An observatory is building a millimetre-wave telescope and needs a hexapod positioner, a six-legged platform, for its secondary mirror. The telescope sags as it tips from zenith to horizon, so the mirror must be shifted slowly to hold focus and alignment. The positioner works outdoors, upside down or on its side. It must hold the mirror when power fails, and a control fault must not let it crush itself. One leg must be replaceable while the other five stay in place.

It bolts to a telescope ring: 1,500 mm outside, 1,340 mm bore, 24 M16 threads on a 1,400 mm circle, and two 16 mm dowels on that circle, 165° apart. The mirror cell has three feet, 120° apart. Each takes four M16 screws, 120 mm apart across and 484 and 538 mm from the axis, and a 12 mm dowel at 498 mm.

The maker builds scientific machinery. It turns, mills, grinds, welds, paints and works sheet and plate, and can call on foundries, forges, moulders, gear cutters, heat treaters, platers and catalogue suppliers.

| Item | Target or limit |
|---|---|
| Volume | 1 a year |
| Mirror and cell | 1,000 kg, any attitude, centre of mass on the axis, level with the feet |
| Travel, one axis at a time | focus ±70 mm, decentre ±50 mm, tilt ±5° |
| Focus speed | 0.5 mm/s |
| Repeatability | 0.02 mm |
| Room, mid-focus | 1,500 mm across; 550 mm behind the ring's face; mirror feet at most 950 mm in front |
| Mass | 600 kg |
| Supply | 48 V, 1,200 W |
| Weather | −20 to +40 °C, rain, ice |
| Cost | €300,000, parts and shop work |

**Design reasoning**

## What a tipping telescope asks of six legs

The legs meet in pairs at three lower and three upper nodes, turned 60° apart. Between joint centres each is 985 mm long at mid-stroke and leans 24.3°.

At zenith, mirror and frame put (1,000 + 84) × 9.81 / (6 × cos 24.3°) = 1.9 kN on each leg. The horizon is much worse. Resolving the sideways weight, acting 183 mm beyond the upper joints, along the six leg lines puts 0.99 of the mirror's weight on the worst leg: 9.7 kN. Frame and legs bring that to about 11 kN, and to about 12 kN at the far end of focus. The sign reverses with attitude, so every joint must be free of play.

Steeper legs resist sideways weight less well. From the same feet, but at a 15° lean, the worst leg would see about 15 kN at mid-stroke instead of 11.

Focus of ±70 mm changes a leg by 64 mm, and 5° of tilt by about 47 mm. I take ±75 mm of stroke.

## Choices that set the layout

| Question | Taken | Rejected, and why |
|---|---|---|
| Datum for the legs | Ring machined loose, levelled and bedded in a welded drum | Seats machined in the drum lie 340 mm below its flange and need a large boring mill; a casting needs a pattern for one machine |
| Motor position | In line, inside the leg | Beside the leg: needs a belt or gears to reach the screw, and a second housing to keep dry |
| Screw | Roller screw, 32 × 2 mm | Ball screw, 5 mm lead, 90% efficient: 0.60 Nm at the motor with 0.3 Nm of drag, 94% of its rating |
| Joint | Two through pins, 25 mm apart | Pins in one plane cannot both run through; plain spherical joints have play |

The cost limit decides the first row: plate, welding and one loose ring replace a pattern or a hired boring mill. The joint's price is a 25 mm offset that the controller must calculate.

## Thrust when cold, restraint when warm

A frameless 0.64 Nm motor drives a 50:1 strain wave gear, an Oldham coupling and the screw. At 70% and 65% efficiency, one newton metre gives 2π × 50 × 0.455 / 0.002 = 71.5 kN. The amplifier is locked at 3.7 A, or 0.48 Nm.

| Drag at the motor | Thrust available | Needed |
|---|---|---|
| 0.3 Nm, worse than expected | 12.9 kN | 12 kN |
| 0.2 Nm, −20 °C | 20 kN | 12 kN |
| 0.1 Nm, warm | 27 kN | 12 kN |
| None | 34 kN | – |

A 1 mm lead would need 0.38 Nm in the first case. Without drag that becomes 55 kN, above the thrust bearings' 43 kN static rating. With 2 mm, one current limit serves both ends.

The load path at 27 kN:

- A joint pin's two 32004 bearings are rated 54 kN static.
- The 20 mm pin bends at 13.6 kN × 13.5 mm / 785 mm³ = 234 MPa, so it is hardened and tempered 42CrMo4.
- The gear housing's neck, 72 outside and 63 inside, sees 27,200 / 954 = 29 MPa. The root of its bolted flange is the weaker place: an estimated 100 MPa, still to be tested.
- Six M5 screws of class 12.9 take 4.5 kN each through the motor housing, and four M8 take 6.8 kN each behind it.

The screw can run backwards. At 12 kN it puts under 0.1 Nm on the motor shaft, and a spring-applied 1 Nm brake holds that.

## Removing play

Each pin runs in two tapered roller bearings, back to back in the cross. One locknut preloads them. The near ear stands 1 mm clear of its cone, so preload does not bend the fork. A swivel on two more tapered bearings lets the leg twist. The roller nut and thrust bearings are preloaded, and an absolute scale on the rod measures travel beyond gear and screw.

## Keeping a leg off the flange

At the flange a leg has 559 − 477 − 47 = 35 mm to the safety edge in the bore. A 50 mm decentre uses 14 mm. Mixed strokes can use more, so the controller must forbid them. If it fails, three safety edges stop all drives.

Along the leg, software stops at ±75 mm, switches at ±77.5, rubber at ±80 and steel at ±81. The guide key's slot runs to ±84, so the key never takes the blow.

## Drum and frame

The drum is rolled 19 mm plate with two welded rings and nine gussets. The 18 mm floor ring is levelled to the flange on six M10 screws, bedded on 3 mm of resin at the nodes, and clamped there.

The frame is a hexagon of 101.6 × 76.2 mm tube between milled corners. Three ties underneath join it near the leg nodes. Its seats and pads are faced after welding.

## Making one set

With one machine a year, nothing may need a die or pattern.

| Pieces | Material | Process |
|---|---|---|
| Shell, flange, rings, gussets | 5052 aluminium | Cut, rolled, welded, faced |
| Frame tubes; corners | 6061 aluminium | Sawn; milled |
| Node blocks, motor housing, piston, rod | C45 | Milled or turned; rod ground and chromed |
| Yokes, crosses, pins, rod ends | 42CrMo4 | Turned, milled, bearing fits ground |
| Exposed tubes, gear and bearing housings, nose | Stainless 304, 303 | Turned; critical bores ground |
| Coupling disc, piston ring, key | Phosphor bronze | Turned, milled |
| Stop buffers | NBR | Laser-cut |

Bearing and pilot fits ask for coaxial diameters that can be ground in one holding. Motors, gears, screws, bearings, brakes, encoders, seals and boots are bought.

## Rain and cables

Boots cover the joints, the upper one also the rod. Plugs close holes that would hold rain, and the ring beams drain either way up. Grease and lip seals are for −40 °C.

Each leg has a terminal box on its inner side. One power and one feedback cable run from it under cleats to a plate with thirteen sockets, the last for the safety edges. Controller, amplifiers and stop circuit stand in a separate cabinet, which is not part of this design.

## Assembly and service

1. Weld drum and frame, then face and drill them, and set the eye bolts in sealant. Level the floor ring and pour its resin.
2. Build motor and gear, add the screw and rod, then tube, key and nose. Fit swivel, box and joints.
3. Bolt legs in pairs to the lower blocks and lower them into the drum. Fit the safety edges.
4. Bolt the upper blocks to the legs, press in their dowels, lower on the frame and bolt it. Lay cables, test the stops and calibrate.

With the frame tied to the flange, one leg comes out alone: its yoke screws pass through 17 mm holes in the rings and corners. Five legs leave the mirror free to swing one way. So at each lower node an M16 eye bolt stands in the flange and another in the frame's corner opposite, 690 mm apart. A rigging screw with chain and shackles, kept with the tools, joins the pair beside the leg before it is unbolted.

This is done with the telescope locked at zenith, where the mirror hangs, and with the drives off and the brakes on. For each millimetre that the missing leg would lengthen, the mirror would sink 0.183 mm and the eyes part 0.66 mm. The tie therefore carries 10.6 × 0.183 / 0.66 = 2.9 kN, and a DIN 580 eye of this size is rated 4.9 kN for a slanting pull. A sideways push of 2 kN on the mirror would slacken it, so the work waits for calm air.

The braked leg cannot shorten, and 4 mm pilots hold its yokes in the node blocks. So once its screws are out, the rigging screw is let out 3 mm: that opens a gap of 3 / 0.66 / cos 24.3° = 5 mm at the yokes, and the pilots come free.

## Check against the brief

| Target | Verdict |
|---|---|
| 1,000 kg, any attitude | Thrust met by calculation: 12 kN needed, 20 kN at −20 °C; drag to be tested cold. Strength of drum, frame and their welds not shown: to be calculated before release |
| Focus ±70 mm | Met: +82, −83 mm |
| Decentre ±50 mm | Met: 22 mm of leg stroke, 14 of 35 mm at the flange |
| Tilt ±5° | Met: about 47 of 75 mm stroke |
| 0.5 mm/s | Met: legs run at 1 mm/s |
| 0.02 mm repeatability | To be tested |
| Room | Met: 1,500 across, 490 behind, 831 in front |
| 600 kg | Estimated 233 + 6 × 39.5 + 84 = 554 kg without cables; to be weighed |
| 48 V, 1,200 W | Not yet shown for the whole: motors at most 6 × 48 × 3.7 = 1,066 W, brakes and sensors under 80 W; the cabinet's controller and losses must fit the 54 W left, and their draw has to be added up |
| Weather | Provided for; to be tested |
| Power failure | Met by the brakes |
| Control fault | Provided for: safety edges, and switches that cut the torque 2.5 mm before a leg lands; to be tested |
| One leg replaceable | Met at zenith: it comes out alone, with the frame tied to the flange |
| Ring and mirror faces | Met: holes as given |
| One a year | Met: no dies or patterns |
| €300,000 | Not costed: bought parts and shop hours must be priced before anything is ordered; plate work, catalogue bearings and the loose datum ring serve it |

The current limit alone is not enough protection: should an amplifier lose it, the motor's rated 0.64 Nm could press a leg against its stop with 46 kN, above the thrust bearings' 43 kN, and its peak torque harder still. So the limit switches report to the controller and also open the stop circuit, which cuts the torque and drops the brakes. Even at the motor's rated 3,000 rpm a leg runs at 3,000 / 60 / 50 × 2 = 2 mm/s, and takes 1.25 s for the 2.5 mm from switch to rubber; I allow relay and brake 0.2 s. Once the amplifier is proved sound, a held key in the cabinet bridges the switches, but not the safety edges, and the leg is driven back.

Three weak spots stay open. The joints have no stops of their own: strokes and safety edges alone hold their swing to 15°, so the edges must be proved before the mirror goes on. There is no hand wheel or hand brake release, and the key leaves the edges live, so nothing can yet move a leg off a pressed edge: each leg needs a hand wheel as well as a brake release, since drag can hold the screw with the brake off, or the cabinet needs a guarded way to back off. Reaching a leg's motor means pressing out a foot pin on the bench; whether the observatory will keep a spare leg for that is still to be asked.

To the observatory: the model that follows shows the eye bolts, but neither the rigging screw nor the cabinet, where the switches' link to the stop circuit and its held key are wired. Until that link is made and tested, the positioner must not carry your mirror. No leg may be unbolted under it unless the telescope is locked at zenith and the frame is tied.

design.py (build123d, millimetres) builds the pieces and their assembly, and ends with product, the parts list, where each made piece names the folder of its shop programs. Part 1 of 3:

FILE: design.py
"""Hexapod that positions the secondary mirror of a millimetre-wave telescope, drawn with its legs at mid-stroke."""

import math
from functools import cache
from typing import NamedTuple

from build123d import *


PITCH = {3: 0.5, 4: 0.7, 5: 0.8, 6: 1, 8: 1.25, 10: 1.5, 12: 1.75, 16: 2}  # ISO 261 coarse
CLEAR = {3: 3.4, 4: 4.5, 5: 5.5, 6: 6.6, 8: 9, 10: 11, 16: 17.5}  # ISO 273 medium
CAP = {3: (5.5, 2.5), 4: (7, 3), 5: (8.5, 4), 6: (10, 5), 8: (13, 6), 10: (16, 8), 16: (24, 14)}  # ISO 4762 head and key
SUNK_HEAD = 2.24  # ISO 10642 head, in diameters
FINE = 1.5  # pitch of all turned fine threads but the joint pins'
FIT = 0.04  # play of a pilot, taken off the shaft
EASY_FIT = 0.1  # the same for a tube's register and a coupling's tongue
SLIP = 0.02  # play of a ground pilot or a journal, and the gap for retaining compound
PRESS = 0.03  # grip of a seat on a bearing's cup, and of a hole on a pin
EDGE = 0.5  # lead-in chamfer
DRILL_POINT = 118


class Land(NamedTuple):
    """One diameter of a turned piece, from start to end along its axis."""
    d: float
    start: float
    end: float
    pitch: float = 0  # a thread
    groove: bool = False  # a thread's relief
    raw: bool = False  # left as drilled or drawn, without lead-ins


class Holes(NamedTuple):
    """Like holes that enter one face, whose normal points out of the metal."""
    face: Plane
    spots: list
    d: float
    depth: float
    through: bool = True
    pitch: float = 0  # tapped
    reamed: bool = False
    counterbore: tuple = ()  # diameter, depth

    @property
    def core(self):
        return round(self.d - (self.pitch or (0.2 if self.d <= 13 else 0.5) * self.reamed) + 0.03, 1)

    @property
    def core_depth(self):
        return self.depth + (0 if self.through else 2 * self.pitch + self.reamed)


def tapped(face, spots, d, depth, through=False, pitch=0):
    return Holes(face, spots, d, depth, through, pitch or PITCH[d])


def reamed(face, spots, d, depth, through=False):
    return Holes(face, spots, d, depth, through, reamed=True)


def clearance(face, spots, screw, depth, counterbore=()):
    return Holes(face, spots, CLEAR[screw], depth, counterbore=counterbore)


def top(z):
    return Plane((0, 0, z), x_dir=(1, 0, 0), z_dir=(0, 0, 1))


def bottom(z):
    return Plane((0, 0, z), x_dir=(1, 0, 0), z_dir=(0, 0, -1))


def inboard(y, z=0):
    """A face that looks along +y; its x runs up the piece's axis."""
    return Plane((0, y, z), x_dir=(0, 0, 1), z_dir=(0, 1, 0))


def polar(r, angle):
    return r * math.cos(math.radians(angle)), r * math.sin(math.radians(angle))


def in_bore(radius, angle, z=0):
    """A face that looks toward the Z axis."""
    return Plane((*polar(radius, angle), z), x_dir=(0, 0, 1), z_dir=(*polar(-1, angle), 0))


def circle_of(count, d, start=0):
    return [polar(d / 2, start + 360 * k / count) for k in range(count)]


def both_sides(*spots):
    return [(side * x, y) for x, y in spots for side in (-1, 1)]


def from_below(spots):
    return [(x, -y) for x, y in spots]


def turned_by(spots, angles):
    return [tuple(Vector(x, y).rotate(Axis.Z, a))[:2] for a in angles for x, y in spots]


def at_node(angle, radius, z):
    return Rot(0, 0, angle) * Pos(0, -radius, z)


# ---- Skeleton. A node is laid out at the front (-y) and turned about Z.
LOWER_NODES, UPPER_NODES = (0, 120, 240), (60, 180, 300)
FOOT_SPREAD, FOOT_RADIUS, FOOT_Z = 61, 495, 240
HEAD_SPREAD, HEAD_RADIUS = 68, 536
LEG_LENGTH = 985
STROKE, OVERTRAVEL, TRIP = 75, 80, 77.5  # each way: controller, buffers, limit switches
SWING, TWIST = 15, 20  # the most that the strokes and the flange's safety edges let a joint and the swivel turn
LEAD, GEAR_RATIO, MOTOR_RPM = 2, 50, 1500
TORQUE_CONSTANT, EFFICIENCY = 0.13, 0.7 * 0.65  # N m an ampere; gear and screw
WARM_DRAG, COLD_DRAG = 0.1, 0.2  # N m that gear, seal and preloads take from the motor at 20 and at -20 C, on a synthetic grease for -40 C
LIMIT_AMPS = 3.7  # locked in each amplifier
THRUST_PER_TORQUE = 2 * math.pi * GEAR_RATIO * EFFICIENCY * 1000 / LEAD
WARM_THRUST, COLD_THRUST = [(LIMIT_AMPS * TORQUE_CONSTANT - drag) * THRUST_PER_TORQUE for drag in (WARM_DRAG, COLD_DRAG)]
LEG_RUN = Vector(turned_by([(-HEAD_SPREAD, -HEAD_RADIUS)], UPPER_NODES)[0]) - Vector(FOOT_SPREAD, -FOOT_RADIUS)
LEAN = math.degrees(math.asin(LEG_RUN.length / LEG_LENGTH))
FOOT_TURN = math.degrees(math.atan2(LEG_RUN.Y, LEG_RUN.X))  # node yokes are turned so that the leg's lean puts no thrust on their ears
HEAD_TURN = UPPER_NODES[0] - FOOT_TURN
HEAD_Z = FOOT_Z + LEG_LENGTH * math.cos(math.radians(LEAN))

# ---- Universal joint: two pins, one behind the other, each in two tapered roller bearings that sit back to back in the cross. Each yoke stands about its own pin
JOINT_OFFSET = 25  # from the node's pin to the leg's
YOKE_D, NODE_REACH, FORK_REACH, EAR_IN, EAR_OUT, EAR_R, EAR_ROOT_R = 94, 33, 27, 33, 44, 19, 2.286
YOKE_FOOT, YOKE_PILOT_D, YOKE_PILOT_H, YOKE_SCREWS = 64, 60, 4, circle_of(6, 76)
JOINT_BEARING, JOINT_NUT, JOINT_PITCH = (20, 42, 15, 15, 12), (17, 28, 5), 1  # 32004 X; KM3
# A pin is tight in both ears and both cones. Its nut draws head, bearings and cross against the far ear until the hinge drags 1.2 to 1.8 N m, which is 5 kN of preload.
PIN_HEAD, PIN_JOURNAL = Land(26, -EAR_OUT, -EAR_IN), Land(JOINT_BEARING[0] + 0.01, -EAR_IN, EAR_OUT - 2)
PIN = [PIN_HEAD, PIN_JOURNAL, Land(19, PIN_JOURNAL.end, EAR_OUT - 1.5, raw=True), Land(15.4, EAR_OUT - 1.5, EAR_OUT + 0.5, groove=True), Land(JOINT_NUT[0], EAR_OUT + 0.5, EAR_OUT + JOINT_NUT[2] + 1, JOINT_PITCH)]
EAR_PLAY, EAR_LEAD_IN = 1, 0.3  # the near ear stands clear of its cone, so the preload does not bend the fork
EAR_FACES = [Plane((side * EAR_OUT, 0, 0), x_dir=(0, 0, 1), z_dir=(side, 0, 0)) for side in (1, -1)]
EAR_BORES = [Land(PIN_JOURNAL.d - PRESS, EAR_IN, EAR_OUT), Land(PIN_HEAD.d - PRESS, -EAR_OUT, -EAR_IN - EAR_PLAY)]
CUP_AT = EAR_IN - JOINT_BEARING[2]
CUP_SEAT = Land(JOINT_BEARING[1] - PRESS, CUP_AT, CUP_AT + JOINT_BEARING[4])
CROSS_W, CROSS_END, CROSS_BORE_D, CAGE_ROOM, NIPPLE_AT = 2 * CUP_SEAT.end, FORK_REACH - 1, 22, (36, JOINT_BEARING[4] + 2), 2
CROSS_FACES = [Plane((x * CROSS_W / 2, y * CROSS_W / 2, abs(y) * JOINT_OFFSET), x_dir=(0, 0, 1 if y else -1), z_dir=(x, y, 0)) for x, y in ((1, 0), (0, 1), (-1, 0), (0, -1))]  # each on its pin, with x toward that pin's yoke
CROSS_BORES = [Holes(face, [(0, 0)], CROSS_BORE_D, CROSS_W / 2, counterbore=CAGE_ROOM) for face in CROSS_FACES]
NIPPLE_HOLES = [tapped(face, [(-JOINT_OFFSET - NIPPLE_AT, 0)], 6, 8) for face in CROSS_FACES[:2]]
GREASE_HOLES = [Holes(holes.face, holes.spots, 3, CROSS_W / 2 - CROSS_BORE_D / 4) for holes in NIPPLE_HOLES]  # grease runs along the pin, and leaves freely between the rollers
NODE_YOKE = [Land(YOKE_PILOT_D - FIT, -YOKE_FOOT - YOKE_PILOT_H, -YOKE_FOOT), Land(YOKE_D, -YOKE_FOOT, EAR_R)]
NODE_YOKE_HOLES = tapped(bottom(-YOKE_FOOT), YOKE_SCREWS, 10, 19)

# ---- Leg: stations along it from the foot's node pin. +y is the side toward the drum's axis.
LOWER_TUBE_AT, MOTOR_AT, GEAR_AT, THRUST_AT, MAIN_TUBE_AT, NOSE_AT = 76, 242, 348, 494, 512, 816
STATOR_AT, SHAFT_AT, SPLINE_AT, SCREW_AT, PISTON_AT, ROD_AT, ROD_END_AT = 274, 249, 366, 532, 646, 670, 909
TUBE_D, TUBE_BORE, TUBE_PCD, MOTOR_D, NECK_D, ROD_D = 116, 96, 106, 76, 72, 80
TUBE_SCREWS = circle_of(8, TUBE_PCD, 22.5)

# Leg yoke and lower tube, drawn against the motor housing by four tie screws, which go in before the cross
SPIGOT_D, SPIGOT_H, TIE_PCD, TIE_SINK = 84, 5, 68, 16
LEG_TURN = 22.5  # a left leg takes four of the motor housing's eight threads, a right leg the others, so that both boxes face inward
TIE_SCREWS, TIE_THREADS = circle_of(4, TIE_PCD, 2 * LEG_TURN), circle_of(8, TIE_PCD, LEG_TURN)
LEG_YOKE_FOOT = LOWER_TUBE_AT - JOINT_OFFSET
LEG_YOKE = [Land(SPIGOT_D - EASY_FIT, -LEG_YOKE_FOOT - SPIGOT_H, -LEG_YOKE_FOOT), Land(YOKE_D, -LEG_YOKE_FOOT, EAR_R)]
LEG_YOKE_HOLES = clearance(top(EAR_ROOT_R - FORK_REACH), TIE_SCREWS, 8, LEG_YOKE_FOOT + SPIGOT_H - FORK_REACH + EAR_ROOT_R, (14, TIE_SINK + EAR_ROOT_R))
LOWER_TUBE_L = MOTOR_AT - LOWER_TUBE_AT
LOWER_TUBE = [Land(YOKE_D, 0, LOWER_TUBE_L)]
LOWER_TUBE_BORE = [Land(SPIGOT_D, 0, 6), Land(82.55, 6, LOWER_TUBE_L - 6, raw=True), Land(SPIGOT_D, LOWER_TUBE_L - 6, LOWER_TUBE_L)]

# Motor, held to the gear housing by six through screws, whose heads pass the end shield
STATOR_D, STATOR_L, WINDING_L, ROTOR_D, ROTOR_SEAT_D = 55, 52, 6, 30, 16
MOTOR_BEARING, SHAFT_SEAL = (12, 28, 8), (10, 24, 7)  # 6001; DIN 3760
MOTOR_L, MOTOR_FLANGE_H, MOTOR_PILOT_D, MOTOR_PILOT_H = GEAR_AT - MOTOR_AT, 30, 44, 14  # the pilot is in its bore before the wave generator meets the flexspline
BOX_FACE, LEAD_AT, LEAD_RADIUS, BOX_SCREW_SPREAD = 44, 261, 34.5, 12.5
LEAD_D, LEAD_WAY_D = 15, 11  # the leads pass with their plugs on: all four into the box, and those of brake and encoder along the housing
STATOR_STOP, MOTOR_WALL_AT, SEAL_AT = STATOR_AT + STATOR_L - MOTOR_AT, MOTOR_L - MOTOR_BEARING[2], MOTOR_L + MOTOR_PILOT_H - SHAFT_SEAL[2]
MOTOR_HOUSING = [Land(SPIGOT_D - EASY_FIT, -SPIGOT_H, 0), Land(YOKE_D, 0, MOTOR_FLANGE_H), Land(MOTOR_D, MOTOR_FLANGE_H, MOTOR_L), Land(MOTOR_PILOT_D - SLIP, MOTOR_L, MOTOR_L + MOTOR_PILOT_H)]
MOTOR_HOUSING_BORE = [Land(STATOR_D, -SPIGOT_H, STATOR_STOP), Land(52, STATOR_STOP, MOTOR_WALL_AT), Land(MOTOR_BEARING[1] + SLIP, MOTOR_WALL_AT, MOTOR_L),
                      Land(SHAFT_SEAL[1], MOTOR_L, SEAL_AT, raw=True), Land(SHAFT_SEAL[1], SEAL_AT, MOTOR_L + MOTOR_PILOT_H)]
NECK_SCREWS, SHIELD_SCREWS = [polar(32, a) for a in (0, 45, 135, 180, 225, 315)], [polar(37.5, a) for a in (90, 213.75, 326.25)]
BRAKE_SCREWS, ENCODER_SCREWS, LEAD_SPOTS = circle_of(3, 44, 30), circle_of(2, 28), [(0, -LEAD_RADIUS)]
MOTOR_REAR_HOLES = [tapped(bottom(-SPIGOT_H), TIE_THREADS, 8, 13), tapped(bottom(-SPIGOT_H), SHIELD_SCREWS, 3, 7.5), Holes(bottom(-SPIGOT_H), LEAD_SPOTS, LEAD_WAY_D, LEAD_AT - MOTOR_AT + SPIGOT_H, through=False)]
MOTOR_THROUGH_HOLES = Holes(top(MOTOR_L), NECK_SCREWS, 5.8, MOTOR_L + SPIGOT_H)
MOTOR_SIDE_HOLES = [Holes(inboard(BOX_FACE, LEAD_AT - MOTOR_AT), [(0, 0)], LEAD_D, 18), tapped(inboard(BOX_FACE, LEAD_AT - MOTOR_AT), [(0, -BOX_SCREW_SPREAD), (0, BOX_SCREW_SPREAD)], 4, 9.5)]
SHIELD_T, SHIELD_H = 6, SHAFT_AT - MOTOR_AT + SPIGOT_H
SHIELD = [Land(82, -SHIELD_T, 0), Land(STATOR_D - 1, 0, 2, groove=True), Land(STATOR_D - FIT, 2, SHIELD_H)]
SHIELD_BORE = [Land(SHAFT_SEAL[1], -SHIELD_T, SHIELD_H - MOTOR_BEARING[2] - 0.2), Land(MOTOR_BEARING[1] + SLIP, SHIELD_H - MOTOR_BEARING[2] - 0.2, SHIELD_H)]
SHIELD_HOLES = [clearance(bottom(-SHIELD_T), TIE_THREADS, 8, SHIELD_T), Holes(bottom(-SHIELD_T), NECK_SCREWS, 9.5, SHIELD_T), clearance(bottom(-SHIELD_T), SHIELD_SCREWS, 3, SHIELD_T),
                tapped(bottom(-SHIELD_T), BRAKE_SCREWS, 3, 11)]
SHIELD_NOTCH = (Plane((0, LEAD_RADIUS + LEAD_WAY_D / 2, -SHIELD_T), x_dir=(0, 1, 0), z_dir=(0, 0, 1)), 2 * LEAD_WAY_D, LEAD_WAY_D)  # the sleeved leads are laid in from the rim
BRAKE_D, BRAKE_L, ENCODER_D, ENCODER_L = 52, 30, 36, 20
BRAKE_AT = MOTOR_AT - SPIGOT_H - SHIELD_T
ENCODER_AT = BRAKE_AT - BRAKE_L
WAVE_AT, WAVE_BORE, WAVE_HUB_L, BRAKE_BORE, ENCODER_BORE, FLAT_DEPTH = SPLINE_AT + 1, 8, 10, 10, 6, 0.5
ROTOR_STOP, FRONT_JOURNAL = STATOR_AT + STATOR_L - WINDING_L - SHAFT_AT, MOTOR_AT + MOTOR_WALL_AT - SHAFT_AT
JOURNAL_D = MOTOR_BEARING[0] + 0.01  # m5
SHAFT_TIP = WAVE_AT - SHAFT_AT + WAVE_HUB_L - 0.5
SHAFT = [Land(ENCODER_BORE - SLIP, ENCODER_AT - SHAFT_AT - 12, ENCODER_AT - SHAFT_AT), Land(BRAKE_BORE - SLIP, ENCODER_AT - SHAFT_AT, -9), Land(JOURNAL_D, -9, 0),
         Land(ROTOR_SEAT_D - FIT, 0, ROTOR_STOP), Land(19, ROTOR_STOP, ROTOR_STOP + 4), Land(ROTOR_SEAT_D, ROTOR_STOP + 4, FRONT_JOURNAL),
         Land(JOURNAL_D, FRONT_JOURNAL, FRONT_JOURNAL + 9), Land(SHAFT_SEAL[0], FRONT_JOURNAL + 9, WAVE_AT - SHAFT_AT), Land(WAVE_BORE - SLIP / 2, WAVE_AT - SHAFT_AT, SHAFT_TIP)]
SHAFT_FLATS = [(BRAKE_BORE / 2 - FLAT_DEPTH, ENCODER_AT - SHAFT_AT, BRAKE_AT - SHAFT_AT), (WAVE_BORE / 2 - FLAT_DEPTH, WAVE_AT - SHAFT_AT + 1, SHAFT_TIP)]  # height, from, to
SHAFT_END_HOLE = tapped(top(SHAFT_TIP), [(0, 0)], 4, 9)

# Strain wave gear, a size 17 unit that comes meshed, on an output bearing of its own, and its housing
SPLINE_D, SPLINE_H, FLEX_D, OUTPUT_D, OUTPUT_FOOT, OUTPUT_H, OUTPUT_PILOT_D = 62, 26, 43.6, 48, 14.5, 26.5, 11
SPLINE_SCREWS, OUTPUT_SCREWS = circle_of(5, 56, 270), circle_of(4, 27, 45)
OUTPUT_TAPS = tapped(top(OUTPUT_H), OUTPUT_SCREWS, 5, 9)
GEAR_L, GEAR_FLANGE_H, NECK_ROOT_R, GEAR_FLOOR, GEAR_BORE = THRUST_AT - GEAR_AT, 18, 6, SPLINE_AT - GEAR_AT, 63
SPACER_FACE, SPACER_D, SPACER_FLAT_W, SPACER_AT, BOX_AT = 35, 12, 14, 357, 354
GEAR_HOUSING = [Land(NECK_D, 0, GEAR_L - GEAR_FLANGE_H), Land(TUBE_D, GEAR_L - GEAR_FLANGE_H, GEAR_L)]
GEAR_HOUSING_BORE = [Land(MOTOR_PILOT_D, 0, GEAR_FLOOR), Land(SPLINE_D, GEAR_FLOOR, GEAR_FLOOR + 12), Land(GEAR_BORE, GEAR_FLOOR + 12, GEAR_L)]
GEAR_FLOOR_HOLES = [tapped(bottom(0), NECK_SCREWS, 5, 11), tapped(bottom(0), from_below(SPLINE_SCREWS), 3, GEAR_FLOOR, True)]
GEAR_FLANGE_HOLES = clearance(top(GEAR_L), TUBE_SCREWS, 5, GEAR_FLANGE_H)
GEAR_SIDE_HOLE = tapped(inboard(SPACER_FACE, SPACER_AT - GEAR_AT), [(0, 0)], 4, 8.5)

# Oldham coupling from the gear's output to the screw, so that neither loads the other's bearings
HUB_AT, HUB_D, HUB_H, HUB_SINK, TONGUE_W, TONGUE_H, DISC_H = SPLINE_AT + OUTPUT_H, 40, 14, 5.5, 8, 8, 22
DISC_AT, DISC_SLOT_DEPTH = HUB_AT + HUB_H, TONGUE_H + 0.5
HUB = [Land(OUTPUT_PILOT_D - FIT, -2.5, 0), Land(HUB_D, 0, HUB_H + TONGUE_H)]
HUB_HOLES = clearance(top(HUB_H), OUTPUT_SCREWS, 5, HUB_H, (9.5, HUB_SINK))
DISC_D, FLANK_LEAD_IN = GEAR_BORE - 2, 1  # the bore centres the loose disc within 1 mm, and the lead-ins of slot and tang catch 2 mm
DISC = [Land(DISC_D, 0, DISC_H)]
SCREW_END_D, TANG_AT, TANG_L = 20, DISC_AT + DISC_H - TONGUE_H, 12

# Roller screw 32 x 2 and its thrust bearings
THRUST_BEARING, SCREW_D, SCREW_L, LOCKNUT_H = (30, 62, 15), 32, 250, 16
NUT_D, NUT_L, NUT_FLANGE_D, NUT_FLANGE_H, NUT_SCREWS = 54, 53, 80, 14, circle_of(6, 68)
THRUST_L, THRUST_SPIGOT_H, THRUST_FLANGE_H, THRUST_SHOULDER_D, RING_NUT_D = 50, 10, MAIN_TUBE_AT - THRUST_AT, 52, 68
STOP_RIM_D, STOP_RIM_H, BUFFER_D, BUFFER_T = 87, 3, 93, 4  # at each end the piston squeezes a buffer by 1 mm, and lands on the steel rim inside it
THRUST_SEAT = SCREW_AT - 2 * THRUST_BEARING[2] - THRUST_AT
THRUST_HOUSING = [Land(GEAR_BORE - FIT, -THRUST_SPIGOT_H, 0), Land(TUBE_D, 0, THRUST_FLANGE_H), Land(TUBE_BORE - FIT, THRUST_FLANGE_H, THRUST_L - STOP_RIM_H), Land(STOP_RIM_D, THRUST_L - STOP_RIM_H, THRUST_L)]
THRUST_HOUSING_BORE = [Land(THRUST_SHOULDER_D, -THRUST_SPIGOT_H, THRUST_SEAT), Land(THRUST_BEARING[1], THRUST_SEAT, 36), Land(RING_NUT_D + 0.6, 36, 39, groove=True), Land(RING_NUT_D, 39, THRUST_L, FINE)]
THRUST_HOLES = clearance(bottom(0), TUBE_SCREWS, 5, THRUST_FLANGE_H)
RING_NUT_H = 11
RING_NUT = [Land(65, 0, 1.5), Land(RING_NUT_D, 1.5, RING_NUT_H, FINE)]
RING_NUT_BORE = [Land(THRUST_SHOULDER_D, 0, RING_NUT_H)]
RING_NUT_HOLES = Holes(top(RING_NUT_H), circle_of(4, 59), 4.2, 5, through=False)  # for a face spanner with 4 mm pins
BEARING_SPACER_L = 20  # sets the locknut outside the housing, where a hook spanner takes it while the tang is held
BEARING_SPACER, BEARING_SPACER_BORE = [Land(40, 0, BEARING_SPACER_L)], [Land(THRUST_BEARING[0] + FIT, 0, BEARING_SPACER_L)]
LOCKNUT_AT = THRUST_AT + THRUST_SEAT - BEARING_SPACER_L - LOCKNUT_H
SCREW_THREAD = Land(THRUST_BEARING[0], LOCKNUT_AT - SCREW_AT - 1, LOCKNUT_AT + LOCKNUT_H - SCREW_AT + 2, FINE)

# Piston, key and rod
HARD_STOP = OVERTRAVEL + BUFFER_T - STOP_RIM_H
PISTON_D, PISTON_H, SKIRT_L, SKIRT_D = 95, 28, PISTON_AT - HARD_STOP - THRUST_AT - THRUST_L, 91
PISTON_RING_H = SKIRT_L - 2
KEY_W, KEY_L, KEY_H, KEY_FLOOR, KEY_AT, KEY_SCREWS, KEY_SINK = 12, 24, 11, 43.5, PISTON_AT + 13, [(-6, 0), (6, 0)], 4.5
PISTON = [Land(SKIRT_D, -SKIRT_L, -2), Land(PISTON_D, -2, PISTON_H)]
PISTON_BORE = [Land(NUT_FLANGE_D + 1, -SKIRT_L, 0), Land(NUT_D, 0, ROD_AT - PISTON_AT), Land(ROD_D, ROD_AT - PISTON_AT, PISTON_H)]
PISTON_HOLES = clearance(top(ROD_AT - PISTON_AT), NUT_SCREWS, 6, ROD_AT - PISTON_AT)
PISTON_KEY_HOLES = tapped(inboard(KEY_FLOOR, KEY_AT - PISTON_AT), KEY_SCREWS, 4, 7)
PISTON_RING = [Land(TUBE_BORE - 0.2, 0, PISTON_RING_H)]  # pressing it on takes up part of this play
PISTON_RING_BORE = [Land(SKIRT_D - 0.08, 0, PISTON_RING_H)]
KEY_HOLES = clearance(top(KEY_H), KEY_SCREWS, 4, KEY_H, (8, KEY_SINK))
ROD_L, ROD_PILOT_D, ROD_PILOT_L, ROD_END_PCD = ROD_END_AT - ROD_AT, 58, 34, 67
ROD = [Land(ROD_D - FIT, 0, ROD_L)]
ROD_BORE = [Land(57.15, 0, ROD_L - ROD_PILOT_L - 3, raw=True), Land(ROD_PILOT_D, ROD_L - ROD_PILOT_L - 3, ROD_L)]
ROD_HOLES = [tapped(bottom(0), NUT_SCREWS, 6, 14), tapped(top(ROD_L), circle_of(8, ROD_END_PCD, LEG_TURN), 5, 13)]  # a left leg and a right one each take six of the eight
READ_HEAD_AT, READ_HEAD, READ_HEAD_SCREWS, SCALE_W, SCALE_FLOOR = 782, (36, 15, 15), both_sides((13, 0)), 10, 38  # the head rides 0.5 over its scale
READ_HEAD_TAPS = tapped(top(0), READ_HEAD_SCREWS, 3, 7.5)
READ_HEAD_WINDOW = (READ_HEAD[0] + 3, READ_HEAD[1] + 3, 4)
SCALE_L = 2 * HARD_STOP + READ_HEAD[0]
SCALE_GROOVE = (SCALE_L + 12, SCALE_W + 0.4)

# Sealed swivel, bolted to the rod's end through holes in the rod yoke
SWIVEL_BEARING, SWIVEL_SEAL, SWIVEL_NUT_H = (25, 47, 15, 15, 11.5), (32, 47, 7), 7  # 32005; DIN 3760; KM5
SWIVEL_SEATS, ROD_END_H, ROD_END_SINK = (-18, -13), 10, 5.5
ROD_END = [Land(ROD_PILOT_D - FIT, -ROD_PILOT_L, 0), Land(ROD_D - 0.5, 0, ROD_END_H)]
ROD_END_BORE = [Land(SWIVEL_BEARING[1] - PRESS, -ROD_PILOT_L, SWIVEL_SEATS[0]), Land(40, *SWIVEL_SEATS), Land(SWIVEL_BEARING[1] - PRESS, SWIVEL_SEATS[1], ROD_END_H)]
ROD_END_SCREWS = [polar(ROD_END_PCD / 2, a) for a in (45, 90, 135, 225, 270, 315)]
ROD_END_HOLES = clearance(top(ROD_END_H), ROD_END_SCREWS, 5, ROD_END_H, (9.5, ROD_END_SINK))
ROD_FORK_AT = LEG_LENGTH - JOINT_OFFSET
STEM_NUT, STEM_TOP = ROD_END_AT + SWIVEL_SEATS[0] - SWIVEL_BEARING[2] - ROD_FORK_AT, ROD_END_AT + SWIVEL_SEATS[1] + SWIVEL_BEARING[2] - ROD_FORK_AT
ROD_YOKE_FOOT = ROD_FORK_AT - ROD_END_AT - ROD_END_H - 1
ROD_YOKE = [Land(SWIVEL_BEARING[0], STEM_NUT - 9, STEM_NUT + 1, FINE), Land(22.6, STEM_NUT + 1, STEM_NUT + 4, groove=True), Land(SWIVEL_BEARING[0] - SLIP, STEM_NUT + 4, STEM_TOP),
            Land(SWIVEL_SEAL[0], STEM_TOP, -ROD_YOKE_FOOT), Land(YOKE_D, -ROD_YOKE_FOOT, EAR_R)]
ROD_YOKE_HOLES = Holes(top(-FORK_REACH), ROD_END_SCREWS, 9, ROD_YOKE_FOOT - FORK_REACH)

# Main tube, nose and switch rail
MAIN_TUBE_L, RAIL_FACE, RAIL_AT, RAIL_L, RAIL_W, RAIL_T = NOSE_AT - MAIN_TUBE_AT, 55.5, 681, 262, 30, 10
SLOT_L = 2 * (HARD_STOP + 3) + KEY_L  # the key never reaches its ends
RAIL_SCREWS, SENSOR_D = both_sides((125, -10.5), (125, 10.5)), 12
RAIL_DOWEL, RAIL_DOWEL_SPOT = (4, 16), (125, 0)  # fixes the read head's zero to the tube; the rail is of the tube's kind of steel, and grows as it does
MAIN_TUBE, MAIN_TUBE_BORE = [Land(TUBE_D, 0, MAIN_TUBE_L)], [Land(TUBE_BORE, 0, MAIN_TUBE_L)]
MAIN_TUBE_END_HOLES = [tapped(face, TUBE_SCREWS, 5, 16) for face in (bottom(0), top(MAIN_TUBE_L))]
RAIL_SEAT = inboard(RAIL_FACE, RAIL_AT - MAIN_TUBE_AT)
MAIN_TUBE_SIDE_HOLES = [tapped(RAIL_SEAT, RAIL_SCREWS, 4, 9.5, True), reamed(RAIL_SEAT, [RAIL_DOWEL_SPOT], RAIL_DOWEL[0] + SLIP / 2, 8, True)]
BUSH, WIPER = (80, 85, 20), (80, 90, 7)  # ISO 3547 bush
NOSE_H, NOSE_FOOT = 16, PISTON_AT + PISTON_H + HARD_STOP - NOSE_AT
BUSH_AT = NOSE_H - WIPER[2] - BUSH[2]
NOSE = [Land(STOP_RIM_D, NOSE_FOOT, NOSE_FOOT + STOP_RIM_H), Land(TUBE_BORE - FIT, NOSE_FOOT + STOP_RIM_H, 0), Land(TUBE_D, 0, NOSE_H)]
NOSE_BORE = [Land(ROD_D + 1, NOSE_FOOT, BUSH_AT), Land(BUSH[1], BUSH_AT, NOSE_H - WIPER[2]), Land(WIPER[1], NOSE_H - WIPER[2], NOSE_H)]
NOSE_HOLES = clearance(top(NOSE_H), TUBE_SCREWS, 5, NOSE_H)
SWITCH_SPOTS = [(KEY_AT - RAIL_AT + side * (TRIP + KEY_L / 2), 0) for side in (-1, 1)]  # a switch trips as the key's end reaches its axis; screwing it in or out trims that
SWITCH_ROOM_D, SWITCH_ROOM_DEPTH = 20, 4  # keeps the tube's wall out of a switch's field
SWITCH_L, SWITCH_SET_BACK, VENT_SPOT, READ_HEAD_SPOT = 42, 0.5, (-52, 0), (READ_HEAD_AT - RAIL_AT, 0)  # the vent's hole is also the screw's grease port
GROMMET_D = 11  # passes the read head's plug
RAIL_HOLES = [clearance(top(RAIL_T), RAIL_SCREWS, 4, RAIL_T), tapped(top(RAIL_T), SWITCH_SPOTS, SENSOR_D, RAIL_T, True, 1), tapped(top(RAIL_T), [VENT_SPOT], 12, RAIL_T, True, FINE),
              Holes(top(RAIL_T), [READ_HEAD_SPOT], GROMMET_D, RAIL_T), clearance(top(RAIL_T), [(READ_HEAD_SPOT[0] + x, y) for x, y in READ_HEAD_SCREWS], 3, RAIL_T),
              reamed(top(RAIL_T), [RAIL_DOWEL_SPOT], RAIL_DOWEL[0] - SLIP / 2, RAIL_T, True)]

# Terminal box on the leg's inner side; x runs up the leg
BOX_L, BOX_W, BOX_H, BOX_R, LID_T = 224, 90, 24, 6, 4.76
BOX_WALL, BOX_FLOOR, BOX_POCKET_R, LEDGE_Z, LEDGE_W = 9, 4, 7, 10, 10
CORD_D, GROOVE_W, GROOVE_DEPTH, GROOVE_INSET, LID_SCREW_INSET = 2, 2.7, 1.5, 6.6, 3  # O-ring 175 x 2, squeezed by a quarter
BOARD_L, BOARD_W, BOARD_T, BOARD_R, BOARD_X, BOARD_SCREWS = 110, 70, 1.6, 2, -25, both_sides((50, -31), (50, 31))
BOARD_HEADERS = {"upper limit": (28, -20), "lower limit": (28, -8), "read head": (28, 6), "feedback": (8, 8), "brake": (-28, -4), "encoder": (-34, 15), "thermistor": (-42, 22),
                 "stator": (46, 12), "power": (46, -12)}
BOARD_PEG_D, BOARD_PEGS = 3, [(BOARD_HEADERS[use][0] + 4.32, BOARD_HEADERS[use][1]) for use in ("stator", "power")]  # Micro-Fit 3.0 headers
BOX_SCREWS, SPACER_SPOT = [(LEAD_AT - BOX_AT, -BOX_SCREW_SPREAD), (LEAD_AT - BOX_AT, BOX_SCREW_SPREAD)], (SPACER_AT - BOX_AT, 0)
LID_SCREWS = [(x, side * (BOX_W / 2 - LID_SCREW_INSET)) for x in (-98, 0, 98) for side in (-1, 1)]
SOCKET_SPOTS, SOCKET_THREAD, SOCKET_TAIL = [(55, -20), (55, 20)], 16, 6
SENSOR_SOCKETS = {"Switch": [(91, -24), (91, 0)], "Read head": [(91, 24)]}
SENSOR_SPOTS = sum(SENSOR_SOCKETS.values(), [])
SENSOR_SOCKET_THREAD, SENSOR_SOCKET_H, SENSOR_PLUG_THREAD, SENSOR_PLUG_GRIP, SENSOR_PLUG_L = 12, 9, 8, 6, 24  # M8 connectors, IEC 61076-2-104
CABLE_USES = ("Power", "Feedback")
SOCKET_H, SOCKET_REACH, PLUG_D, PLUG_L, PLUG_GRIP = 15, 16, 17, 45, 10
CABLE_D, SENSOR_CABLE_D, LEAD_CABLE_D, THERMISTOR_CABLE_D, LEAD_BUSH_L = 9, 4, 3, 2, 6
BOX_HOLES = [clearance(top(BOX_FLOOR), BOX_SCREWS + [SPACER_SPOT], 4, BOX_FLOOR), Holes(top(BOX_FLOOR), [(LEAD_AT - BOX_AT, 0)], LEAD_D, BOX_FLOOR),
             tapped(top(LEDGE_Z), [(BOARD_X + x, y) for x, y in BOARD_SCREWS], 3, 5.5), tapped(top(BOX_H), LID_SCREWS, 3, 9)]
LID_HOLES = [clearance(top(LID_T), LID_SCREWS, 3, LID_T), tapped(top(LID_T), SENSOR_SPOTS, SENSOR_SOCKET_THREAD, LID_T, True, FINE), tapped(top(LID_T), SOCKET_SPOTS, SOCKET_THREAD, LID_T, True, FINE)]
SPACER, SPACER_BORE = [Land(SPACER_D, 0, BOX_FACE - SPACER_FACE)], [Land(CLEAR[4], 0, BOX_FACE - SPACER_FACE, raw=True)]

# Boots: distances run from the node's pin, negative along the node yoke, positive along the leg
BOOT_WALL, BOOT_ROOT_R, BOOT_CREST_R, BELLOWS_ROOT_R, BELLOWS_CREST_R, CUFF_L = 2, 52, 57.5, 50, 64, 14
NODE_CUFF, FOOT_CUFF, HEAD_CUFF = -45, 63, LEG_LENGTH - NOSE_AT - NOSE_H
FOOT_BOOT_FOLDS, HEAD_BOOT_FOLDS = 5, 14  # the head boot's wall is 380 long, and full stroke and swing take up 310 of it
BAND_W, BAND_T, BAND_LOCK = 9, 0.8, (16, 5, 8)
CUFF_GRIP = 0.3  # the cuffs are made this much under size, a side

# ---- Drum
FLANGE_D, FLANGE_BORE, FLANGE_TOP, FLANGE_T = 1500, 1130, 490, 28
DRUM_D, DRUM_Z, PLATE_T = 1170, 50, 19.05
DRUM_H = FLANGE_TOP - FLANGE_T - DRUM_Z
WINDOW_TOP, NODE_WINDOW, SIDE_WINDOW = 415 - DRUM_Z, (440, 238, 60), (240, 200, 45)  # width, height, corner
WINDOWS = [(a, NODE_WINDOW) for a in LOWER_NODES] + [(a, SIDE_WINDOW) for a in UPPER_NODES]
FLANGE_PCD, FLANGE_DOWELS, NEST_D = 1400, (30, 195), 8  # telescope face, whose dowels let it on one way only, and the holes for tracker nests
# While a leg is out, a rigging screw ties the frame to the flange, between two eye bolts at that leg's lower node
EYE_SCREW, EYE_COLLAR, EYE_RING, EYE_AT = (16, 27), (35, 8), (24.5, 7), 32  # DIN 580: thread and length, collar, radii of the ring and its wire, height of its centre
EYE_RADIUS, PAD_EYE = 620, (0, 64)  # on the flange, inside the telescope ring's bore; under a pad corner
FLANGE_HOLES = [clearance(top(FLANGE_T), circle_of(24, FLANGE_PCD, 7.5), 16, FLANGE_T), reamed(top(FLANGE_T), [polar(FLANGE_PCD / 2, a) for a in FLANGE_DOWELS], 16, FLANGE_T, True),
                reamed(top(FLANGE_T), circle_of(3, 1280, 90), NEST_D, FLANGE_T, True),
                tapped(top(FLANGE_T), circle_of(3, 2 * EYE_RADIUS, 30), EYE_SCREW[0], FLANGE_T, True)]
FLANGE_SLOTS, FLANGE_SLOT = 6, (135, 36)  # length, width
STRIP_ARC, STRIP_T, STRIP_H, STRIP_BARB = 64, 6, 25, 0.7  # safety edges in the flange's bore, wherever a leg can reach it
STRIP_STARTS = [a - 90 - STRIP_ARC / 2 for a in LOWER_NODES]
CARRIER_T, CARRIER_BACK, CARRIER_LIP, CARRIER_MOUTH, CARRIER_ROOM = 6, 3, 1.2, 18, 20  # each edge clips into a C-rail that is screwed into a milled seat
CARRIER_RADIUS, CARRIER_SEAT_R, CARRIER_SCREWS = FLANGE_BORE / 2 + CARRIER_T, 8, [STRIP_ARC / 2 + 14 * k for k in range(-2, 3)]
CARRIER_TAPS = [tapped(in_bore(CARRIER_RADIUS, start + a, FLANGE_T - STRIP_H / 2).offset(EASY_FIT), [(0, 0)], 4, 11) for start in STRIP_STARTS for a in CARRIER_SCREWS]
BLOCK_T, BLOCK_RECESS, BLOCK_SINK, YOKE_ACCESS_D = 26, YOKE_PILOT_H + 1, 11.5, 17  # a yoke's screws come out through the drum's rings or the frame, so one leg comes out alone
HOLE_PLUG_L, HOLE_PLUG_RIM, HOLE_PLUG_GRIP = 8, 1.5, 0.2  # rubber plugs keep the rain out of those holes
# The floor ring, the datum of all six legs, is machined loose and never welded. It is levelled to the flange on set screws, bedded on resin chocks, and bolted to the shelf ring
FLOOR_TOP, FLOOR_T, FLOOR_D, FLOOR_BORE, CHOCK_T = FOOT_Z - YOKE_FOOT - BLOCK_T, 18, 1114, 560, 3
LEVEL_SCREW, LEVEL_SPOTS = (10, 20), circle_of(6, 960)
WELD_GAP, NIB_W = 1.5, 40  # a side, between the rolled shell and each ring that is welded into it; three nibs, filed to suit the shell, centre the ring
RING_D, SHELF_TOP, SHELF_BORE = DRUM_D - 2 * (PLATE_T + WELD_GAP), FLOOR_TOP - FLOOR_T - CHOCK_T, 820
BOTTOM_RING_BORE, BOLT_ACCESS_D = 860, 34
GUSSET_RADIUS, GUSSET_L, GUSSET_FOOT, GUSSET_H = 555, 140, 120, SHELF_TOP - 2 * PLATE_T - DRUM_Z
GUSSET_ANGLES = [a + turn for a in LOWER_NODES for turn in (-23, 0, 23)]
TAB_L, TAB_H, TAB_PLAY = 60, 10, 1  # a gusset's tab is plug-welded in the bottom ring from below
STAND_PIN_D, STAND_PIN_SPOTS, STAND_PIN_FLATS = 19, turned_by(both_sides((86, -546)), LOWER_NODES), (17, 30, 44)  # across, from, to
STAND_PIN = [Land(STAND_PIN_D, 0, DRUM_Z), Land(9.4, DRUM_Z, DRUM_Z + 3, groove=True), Land(12, DRUM_Z + 3, DRUM_Z + 18, PITCH[12])]

# Node blocks, about the point between their two yokes; +y is inward
LOWER_BLOCK_L, LOWER_BLOCK_W, LOWER_BLOCK_R, LOWER_BLOCK_Y = 300, 130, 50, 15
LOWER_BLOCK_BOLTS, LOWER_BLOCK_DOWELS, DOWEL_D, DOWEL_L, DOWEL_DEPTH = both_sides((130, -8), (130, 40)), both_sides((88, 62)), 12, 32, 17
WASHER = (17, 30, 3)  # ISO 7089. Every M16 is tightened to 150 N m, which is 60 kN, and 130 MPa on the aluminium under its washer or sleeve
DOWEL_PRESS_D, DOWEL_SLIP_D = DOWEL_D - PRESS, DOWEL_D + PRESS
FOOT_SEATS, HEAD_SEATS = both_sides((FOOT_SPREAD, 0)), both_sides((HEAD_SPREAD, 0))
UPPER_BLOCK_R, UPPER_BLOCK_BACK, UPPER_BLOCK_BACK_W = 50, 70, 126
UPPER_BLOCK_BOLTS, UPPER_BLOCK_DOWELS = both_sides((22, 52)), both_sides((52, 54))


def yoke_screws(seats, turn):
    return [(x + u, y + v) for x, y in seats for u, v in turned_by(YOKE_SCREWS, [90 + math.copysign(turn, x)])]


def on_floor(spots):
    """Spots of a lower node block, at each of the three nodes."""
    return turned_by([(x, y - FOOT_RADIUS) for x, y in spots], LOWER_NODES)


FOOT_SCREWS, HEAD_SCREWS = yoke_screws(FOOT_SEATS, FOOT_TURN), yoke_screws(HEAD_SEATS, HEAD_TURN)
LOWER_BLOCK_HOLES = [clearance(bottom(0), from_below(FOOT_SCREWS), 10, BLOCK_T, (17.5, BLOCK_SINK)), tapped(bottom(0), from_below(LOWER_BLOCK_BOLTS), 16, BLOCK_T, True), reamed(bottom(0), from_below(LOWER_BLOCK_DOWELS), DOWEL_SLIP_D, DOWEL_DEPTH)]
UPPER_BLOCK_HOLES = [clearance(top(BLOCK_T), HEAD_SCREWS, 10, BLOCK_T, (17.5, BLOCK_SINK)), tapped(top(BLOCK_T), UPPER_BLOCK_BOLTS + HEAD_SEATS, 16, BLOCK_T, True), reamed(top(BLOCK_T), UPPER_BLOCK_DOWELS, DOWEL_PRESS_D, DOWEL_DEPTH)]

# Cable ways on the floor ring
CLEAT_L, CLEAT_W, CLEAT_H, CLEAT_RADIUS, CLEAT_ANGLES = 114, 20, 16, 350, (42, 116, 152)
CLEAT_SLOTS, CLEAT_SLOT_DEPTH, CLEAT_SCREWS = [14 * (k - 2.5) for k in range(6)], CABLE_D - 0.5, both_sides((49, 0))  # a cleat pinches its cables' jackets
CLEAT_TURNS = [side * a for a in CLEAT_ANGLES for side in (-1, 1)]
CLEAT_HOLES = clearance(bottom(0), CLEAT_SCREWS, 6, CLEAT_H)
PANEL_W, PANEL_H, PANEL_FOOT, PANEL_BEND_R, PANEL_RADIUS = 260, 140, 55, 6, 470
PANEL_SCREWS, PANEL_SOCKET_BACK = both_sides((40, -40), (110, -40)), 18
PANEL_PITCH, PANEL_ROWS = 36, (83, 120)  # both rows look out through the rear window
PANEL_SOCKETS = {"Power": both_sides(*[(PANEL_PITCH * (k + 0.5), PANEL_ROWS[0]) for k in range(3)]), "Feedback": both_sides(*[(PANEL_PITCH * (k + 1), PANEL_ROWS[1]) for k in range(3)]), "Safety edge": [(0, PANEL_ROWS[1])]}
PANEL_FACE = Plane((0, -LID_T, 0), x_dir=(1, 0, 0), z_dir=(0, -1, 0))
PANEL_HOLES = [clearance(top(LID_T), PANEL_SCREWS, 6, LID_T), tapped(PANEL_FACE, sum(PANEL_SOCKETS.values(), []), SOCKET_THREAD, LID_T, True, FINE)]
YOKE_ACCESS = Holes(bottom(0), from_below(on_floor(FOOT_SCREWS)), YOKE_ACCESS_D, PLATE_T)
SHELF_HOLES = [clearance(bottom(0), from_below(on_floor(LOWER_BLOCK_BOLTS)), 16, PLATE_T), YOKE_ACCESS]
CHOCK_HOLES = [clearance(top(CHOCK_T), LOWER_BLOCK_BOLTS, 16, CHOCK_T), Holes(top(CHOCK_T), FOOT_SCREWS, YOKE_ACCESS_D, CHOCK_T)]  # waxed pins keep them open
FLOOR_HOLES = [*[holes._replace(depth=FLOOR_T) for holes in SHELF_HOLES], reamed(top(FLOOR_T), on_floor(LOWER_BLOCK_DOWELS), DOWEL_PRESS_D, FLOOR_T, True),
               tapped(top(FLOOR_T), LEVEL_SPOTS, LEVEL_SCREW[0], FLOOR_T, True),
               tapped(top(FLOOR_T), turned_by([(0, x - CLEAT_RADIUS) for x, _ in CLEAT_SCREWS], CLEAT_TURNS) + turned_by([(x, y - PANEL_RADIUS) for x, y in PANEL_SCREWS], [180]), 6, FLOOR_T, True)]
BOTTOM_RING_HOLES = [Holes(top(PLATE_T), on_floor(LOWER_BLOCK_BOLTS), BOLT_ACCESS_D, PLATE_T), tapped(bottom(0), from_below(STAND_PIN_SPOTS), 12, PLATE_T, True), YOKE_ACCESS]

# ---- Frame. A corner stands about the middle of its outer face; +y is inward.
CORNER_RADIUS, CORNER_W, PAD_H, SEAT_H = 562, 200, 14, 3  # the mirror's pads and the node blocks' seats stand proud, and are faced after welding
FRAME_Z = HEAD_Z + YOKE_FOOT + BLOCK_T + SEAT_H
BEAM_W, BEAM_H, BEAM_L = 101.6, 76.2, 310
TIE_W, TIE_H, TIE_L, TIE_RADIUS = 76.2, 63.5, 730, 308
BEAM_WALL, TIE_WALL, BEAM_VENT_D = 9.525, 6.35, 5
WELD_BEVEL, TENON_L, TENON_PLAY, TENON_R = 8, 15, 0.5, 3  # a corner's tenon locates the beam and backs the weld, which fills the bevel flush
COS30, SIN30 = polar(1, 30)
BEAM_RADIUS = CORNER_RADIUS * COS30 + CORNER_W / 2 * SIN30 - BEAM_W / 2
CORNER_STUB = CORNER_RADIUS * SIN30 - CORNER_W / 2 * COS30 - BEAM_L / 2
CORNER_DEPTH = CORNER_STUB * SIN30 + BEAM_W * COS30
CORNER_ENDS = [Plane((side * (CORNER_W / 2 + CORNER_STUB * COS30 - BEAM_W / 2 * SIN30), CORNER_DEPTH - BEAM_W / 2 * COS30, BEAM_H / 2), x_dir=(-side * SIN30, COS30, 0), z_dir=(side * COS30, SIN30, 0)) for side in (1, -1)]
HATCH_W, HATCH_H, HATCH_R, HATCH_X, HATCH_DEPTH = 86, 56, 8.5, 49, 46
HATCH_SILL, NODE_Y, CORNER_BOLT_SINK, WASHER_ROOM_D = (BEAM_H - HATCH_H) / 2, CORNER_RADIUS - HEAD_RADIUS, 38, 32
BOLT_SLEEVE_L = 37  # gives a screw in a hatch 50 mm to stretch over
BOLT_SLEEVE, BOLT_SLEEVE_BORE = [Land(WASHER[1], 0, BOLT_SLEEVE_L)], [Land(WASHER[0], 0, BOLT_SLEEVE_L, raw=True)]
BEAM_VENTS = [Holes(face, [(0, 0)], BEAM_VENT_D, BEAM_WALL) for face in (bottom(-BEAM_H / 2), top(BEAM_H / 2))]  # they vent the welds, and drain the hollow either way up
PAD_HOLES = [tapped(top(BEAM_H + PAD_H), both_sides((60, 24), (60, 78)), 16, 28),  # mirror face
             reamed(top(BEAM_H + PAD_H), [(0, 64)], DOWEL_D, DOWEL_DEPTH),
             tapped(bottom(0), from_below([PAD_EYE]), EYE_SCREW[0], EYE_SCREW[1] + 1)]
NODE_CORNER_TOP_HOLES = [clearance(top(BEAM_H), [(x, y + NODE_Y) for x, y in UPPER_BLOCK_BOLTS], 16, BEAM_H + SEAT_H, (WASHER_ROOM_D, CORNER_BOLT_SINK)),
                         clearance(top(BEAM_H), [(x, y + NODE_Y) for x, y in HEAD_SEATS], 16, BEAM_H + SEAT_H, (WASHER_ROOM_D, HATCH_SILL + 2)),
                         reamed(top(BEAM_H), [(0, NODE_Y)], NEST_D, 12)]
CORNER_WELLS = [(x, y + NODE_Y) for x, y in HEAD_SCREWS if y + NODE_Y > -YOKE_ACCESS_D / 2]
SILL_WELLS = [(x, y) for x, y in CORNER_WELLS if 0 < y < HATCH_DEPTH and abs(x) < HATCH_X + HATCH_W / 2]
DEEP_WELLS = [(x, y) for x, y in CORNER_WELLS if y > 0 and (x, y) not in SILL_WELLS]
NODE_CORNER_ACCESS = Holes(bottom(-SEAT_H), from_below(CORNER_WELLS), YOKE_ACCESS_D, BEAM_H + SEAT_H)
NODE_CORNER_DOWELS = reamed(bottom(-SEAT_H), from_below([(x, y + NODE_Y) for x, y in UPPER_BLOCK_DOWELS]), DOWEL_SLIP_D, DOWEL_DEPTH)


# ---- Features
def contour(lands, inside=False):
    """(radius, z) corners along the lands, with a lead-in on each outer edge but those of a relief."""
    sign, points = -1 if inside else 1, []
    for k, land in enumerate(lands):
        r = land.d / 2
        for z, way, other in ((land.start, 1, lands[k - 1] if k else None), (land.end, -1, lands[k + 1] if k + 1 < len(lands) else None)):
            step = sign * (r - other.d / 2) if other else math.inf
            edge = 0 if step < 0.3 or land.raw or other and other.groove else step if step < 0.65 else min(0.8 * land.pitch or EDGE, 0.6 * step)
            points += [(r - sign * edge, z), (r, z + way * edge)][::way] if edge else [(r, z)]
    return points

def spin(points):
    """Revolves a half section of (radius, z) corners about Z."""
    with BuildSketch(Plane.XZ) as section:
        Polygon(*points, align=None)
    revolve(section.sketch, Axis.Z)


def turn(lands, bore=()):
    """A turned body; a bore that starts above its lower end is blind."""
    inner = contour(bore, inside=True) if bore else [(0, lands[-1].end)]
    if not bore or bore[0].start > lands[0].start:
        inner = [(0, lands[0].start)] + ([(0, bore[0].start), (bore[0].d / 2, bore[0].start)] + inner[2:] if bore else inner)
    spin(contour(lands) + inner[::-1])


def sleeve(bore, d, start, end):
    turn([Land(d, start, end)], [Land(bore, start, end)])


def drill(*patterns):
    for holes in patterns:
        r, core = holes.d / 2, holes.core / 2
        lip, start = (holes.counterbore[0] / 2, -holes.counterbore[1]) if holes.counterbore else (r, 0)
        corners = [(0, 0), (lip, 0), (lip, start), (r, start), (r, -holes.depth)]
        point = core / math.tan(math.radians(DRILL_POINT / 2))
        corners += [(0, -holes.depth)] if holes.through else [(core, -holes.depth), (core, -holes.core_depth), (0, -holes.core_depth - point)]
        with BuildPart() as hole:
            spin(list(dict.fromkeys(corners)))
        with Locations(*[holes.face * Pos(*spot) for spot in holes.spots]):
            add(hole.part, mode=Mode.SUBTRACT)


def flat(y, start, end, side=1):
    """Cuts away what stands beyond y, from start to end along the axis."""
    with Locations((0, side * (y + TUBE_D / 2), (start + end) / 2)):
        Box(TUBE_D, TUBE_D, end - start, mode=Mode.SUBTRACT)


def tongue(root, tip):
    """Leaves a tongue along X, with a lead-in on each flank, for a slot of the coupling disc."""
    flank, shoulder = (TONGUE_W - EASY_FIT) / 2, tip + math.copysign(FLANK_LEAD_IN, root - tip)
    with BuildSketch(Plane.YZ) as sides:
        Polygon((flank, root), (HUB_D, root), (HUB_D, tip), (flank - FLANK_LEAD_IN, tip), (flank, shoulder), align=None)
        mirror(about=Plane.YZ)
    extrude(sides.sketch, HUB_D, both=True, mode=Mode.SUBTRACT)


def slot(face, length, width, depth, mode=Mode.SUBTRACT):
    """A round-ended slot that rises from its floor, the face."""
    with BuildSketch(face) as outline:
        SlotOverall(length, width)
    extrude(outline.sketch, depth, dir=face.z_dir, mode=mode)


def window(station):
    """The read head's opening, on a plane inside the leg's wall."""
    with BuildSketch(inboard(SCALE_FLOOR, READ_HEAD_AT - station)) as opening:
        RectangleRounded(*READ_HEAD_WINDOW)
    return opening.sketch


def bored_seat(face, d, depth, lead_in):
    with Locations(face):
        Cylinder(d / 2, depth, align=HANGING, mode=Mode.SUBTRACT)
        Cone(d / 2, d / 2 + lead_in, lead_in, align=HANGING, mode=Mode.SUBTRACT)


def fork(reach):
    """Cuts two ears out of a round blank; the pin goes through them toward +X."""
    with BuildSketch(Plane.XZ) as gaps:
        with Locations((-EAR_PLAY / 2, YOKE_D / 2 - reach)):
            RectangleRounded(2 * EAR_IN + EAR_PLAY, YOKE_D, EAR_ROOT_R)
        with Locations(*both_sides((EAR_OUT + EAR_IN, YOKE_D / 2 - reach))):
            RectangleRounded(2 * EAR_IN, YOKE_D, EAR_ROOT_R)
    extrude(gaps.sketch, YOKE_D, both=True, mode=Mode.SUBTRACT)
    with BuildSketch(Plane.YZ) as flanks:
        with Locations(*both_sides((EAR_R + YOKE_D / 2, YOKE_D / 2 - reach))):
            RectangleRounded(YOKE_D, YOKE_D, EAR_ROOT_R)
        Rectangle(YOKE_D, YOKE_D, align=(Align.CENTER, Align.MIN))
        Circle(EAR_R, mode=Mode.SUBTRACT)
    extrude(flanks.sketch, YOKE_D, both=True, mode=Mode.SUBTRACT)
    for face, bore in zip(EAR_FACES, EAR_BORES):
        bored_seat(face, bore.d, EAR_OUT, EAR_LEAD_IN)


STANDING = (Align.CENTER, Align.CENTER, Align.MIN)
HANGING = (Align.CENTER, Align.CENTER, Align.MAX)
OUTWARD = (Align.MIN, Align.CENTER)


# ---- Drum
def window_outline(width, height, corner):
    """A window of the drum, as it lies at the front."""
    with BuildSketch(Plane.XZ) as opening:
        with Locations((0, WINDOW_TOP - height / 2)):
            RectangleRounded(width, height, corner)
    return opening.sketch


@cache
def make_drum_shell():
    with BuildPart() as shell:
        with BuildSketch():
            Circle(DRUM_D / 2)
            Circle(DRUM_D / 2 - PLATE_T, mode=Mode.SUBTRACT)
        extrude(amount=DRUM_H)
        for angle, size in WINDOWS:
            extrude(Rot(0, 0, angle) * window_outline(*size), DRUM_D, mode=Mode.SUBTRACT)
    return shell.part


def plate_ring(d, bore, thickness, holes):
    with BuildPart() as ring:
        with BuildSketch():
            Circle(d / 2)
            Circle(bore / 2, mode=Mode.SUBTRACT)
        extrude(amount=thickness)
        drill(*holes)
    return ring.part


def flange_slots():
    with BuildSketch(top(FLANGE_T)) as slots:
        with PolarLocations(FLANGE_PCD / 2, FLANGE_SLOTS):
            SlotOverall(*FLANGE_SLOT, rotation=90)
    return slots.sketch


def carrier_seats():
    with BuildSketch(top(FLANGE_T)) as seats:
        for start in STRIP_STARTS:
            with BuildLine(mode=Mode.PRIVATE) as middle:
                CenterArc((0, 0), CARRIER_RADIUS - CARRIER_SEAT_R, start - 0.5, STRIP_ARC + 1)
            SlotArc(middle.edge(), 2 * CARRIER_SEAT_R)
    return seats.sketch


@cache
def make_flange():
    with BuildPart() as flange:
        add(plate_ring(FLANGE_D, FLANGE_BORE, FLANGE_T, FLANGE_HOLES))
        extrude(flange_slots(), FLANGE_T, dir=(0, 0, -1), mode=Mode.SUBTRACT)
        extrude(carrier_seats(), STRIP_H, dir=(0, 0, -1), mode=Mode.SUBTRACT)
        drill(*CARRIER_TAPS)
    return flange.part


def lower_block_outline():
    with BuildSketch() as outline:
        with Locations((0, LOWER_BLOCK_Y)):
            RectangleRounded(LOWER_BLOCK_L, LOWER_BLOCK_W, LOWER_BLOCK_R)
    return outline.sketch


@cache
def make_floor_ring():
    return plate_ring(FLOOR_D, FLOOR_BORE, FLOOR_T, FLOOR_HOLES)


def welded_ring_outline(bore):
    with BuildSketch() as outline:
        Circle(RING_D / 2)
        with Locations(*[at_node(a, RING_D / 2, 0) for a in LOWER_NODES]):
            Rectangle(NIB_W, NIB_W)
        Circle(RING_D / 2 + WELD_GAP - EASY_FIT, mode=Mode.INTERSECT)
        Circle(bore / 2, mode=Mode.SUBTRACT)
    return outline.sketch


@cache
def make_shelf_ring():
    with BuildPart() as ring:
        extrude(welded_ring_outline(SHELF_BORE), PLATE_T)
        drill(*SHELF_HOLES)
    return ring.part


def tab_slots():
    with BuildSketch() as slots:
        with Locations(*[at_node(a, GUSSET_RADIUS - GUSSET_FOOT / 2, 0) for a in GUSSET_ANGLES]):
            Rectangle(PLATE_T + TAB_PLAY, TAB_L + TAB_PLAY)
    return slots.sketch


@cache
def make_bottom_ring():
    with BuildPart() as ring:
        extrude(welded_ring_outline(BOTTOM_RING_BORE), PLATE_T)
        extrude(tab_slots(), PLATE_T, mode=Mode.SUBTRACT)
        drill(*BOTTOM_RING_HOLES)
    return ring.part


@cache
def make_gusset():
    with BuildPart() as gusset:
        with BuildSketch():
            Polygon((0, 0), (GUSSET_L, 0), (GUSSET_FOOT, GUSSET_H), (0, GUSSET_H), align=None)
            with Locations((GUSSET_FOOT / 2, GUSSET_H)):
                Rectangle(TAB_L, 2 * TAB_H)
        extrude(amount=PLATE_T)
    return gusset.part


@cache
def make_stand_pin():
    with BuildPart() as pin:
        turn(STAND_PIN)
        for side in (-1, 1):
            flat(STAND_PIN_FLATS[0] / 2, *STAND_PIN_FLATS[1:], side)
    return pin.part


@cache
def make_lower_node_block():
    with BuildPart() as block:
        extrude(lower_block_outline(), BLOCK_T)
        with Locations(*[(x, y, BLOCK_T) for x, y in FOOT_SEATS]):
            Hole(YOKE_PILOT_D / 2, BLOCK_RECESS)
        drill(*LOWER_BLOCK_HOLES)
    return block.part


@cache
def make_cable_cleat():
    with BuildPart() as cleat:
        Box(CLEAT_L, CLEAT_W, CLEAT_H, align=STANDING)
        with Locations(*[(x, 0) for x in CLEAT_SLOTS]):
            Box(CABLE_D, CLEAT_W, CLEAT_SLOT_DEPTH, align=STANDING, mode=Mode.SUBTRACT)
        drill(CLEAT_HOLES)
    return cleat.part
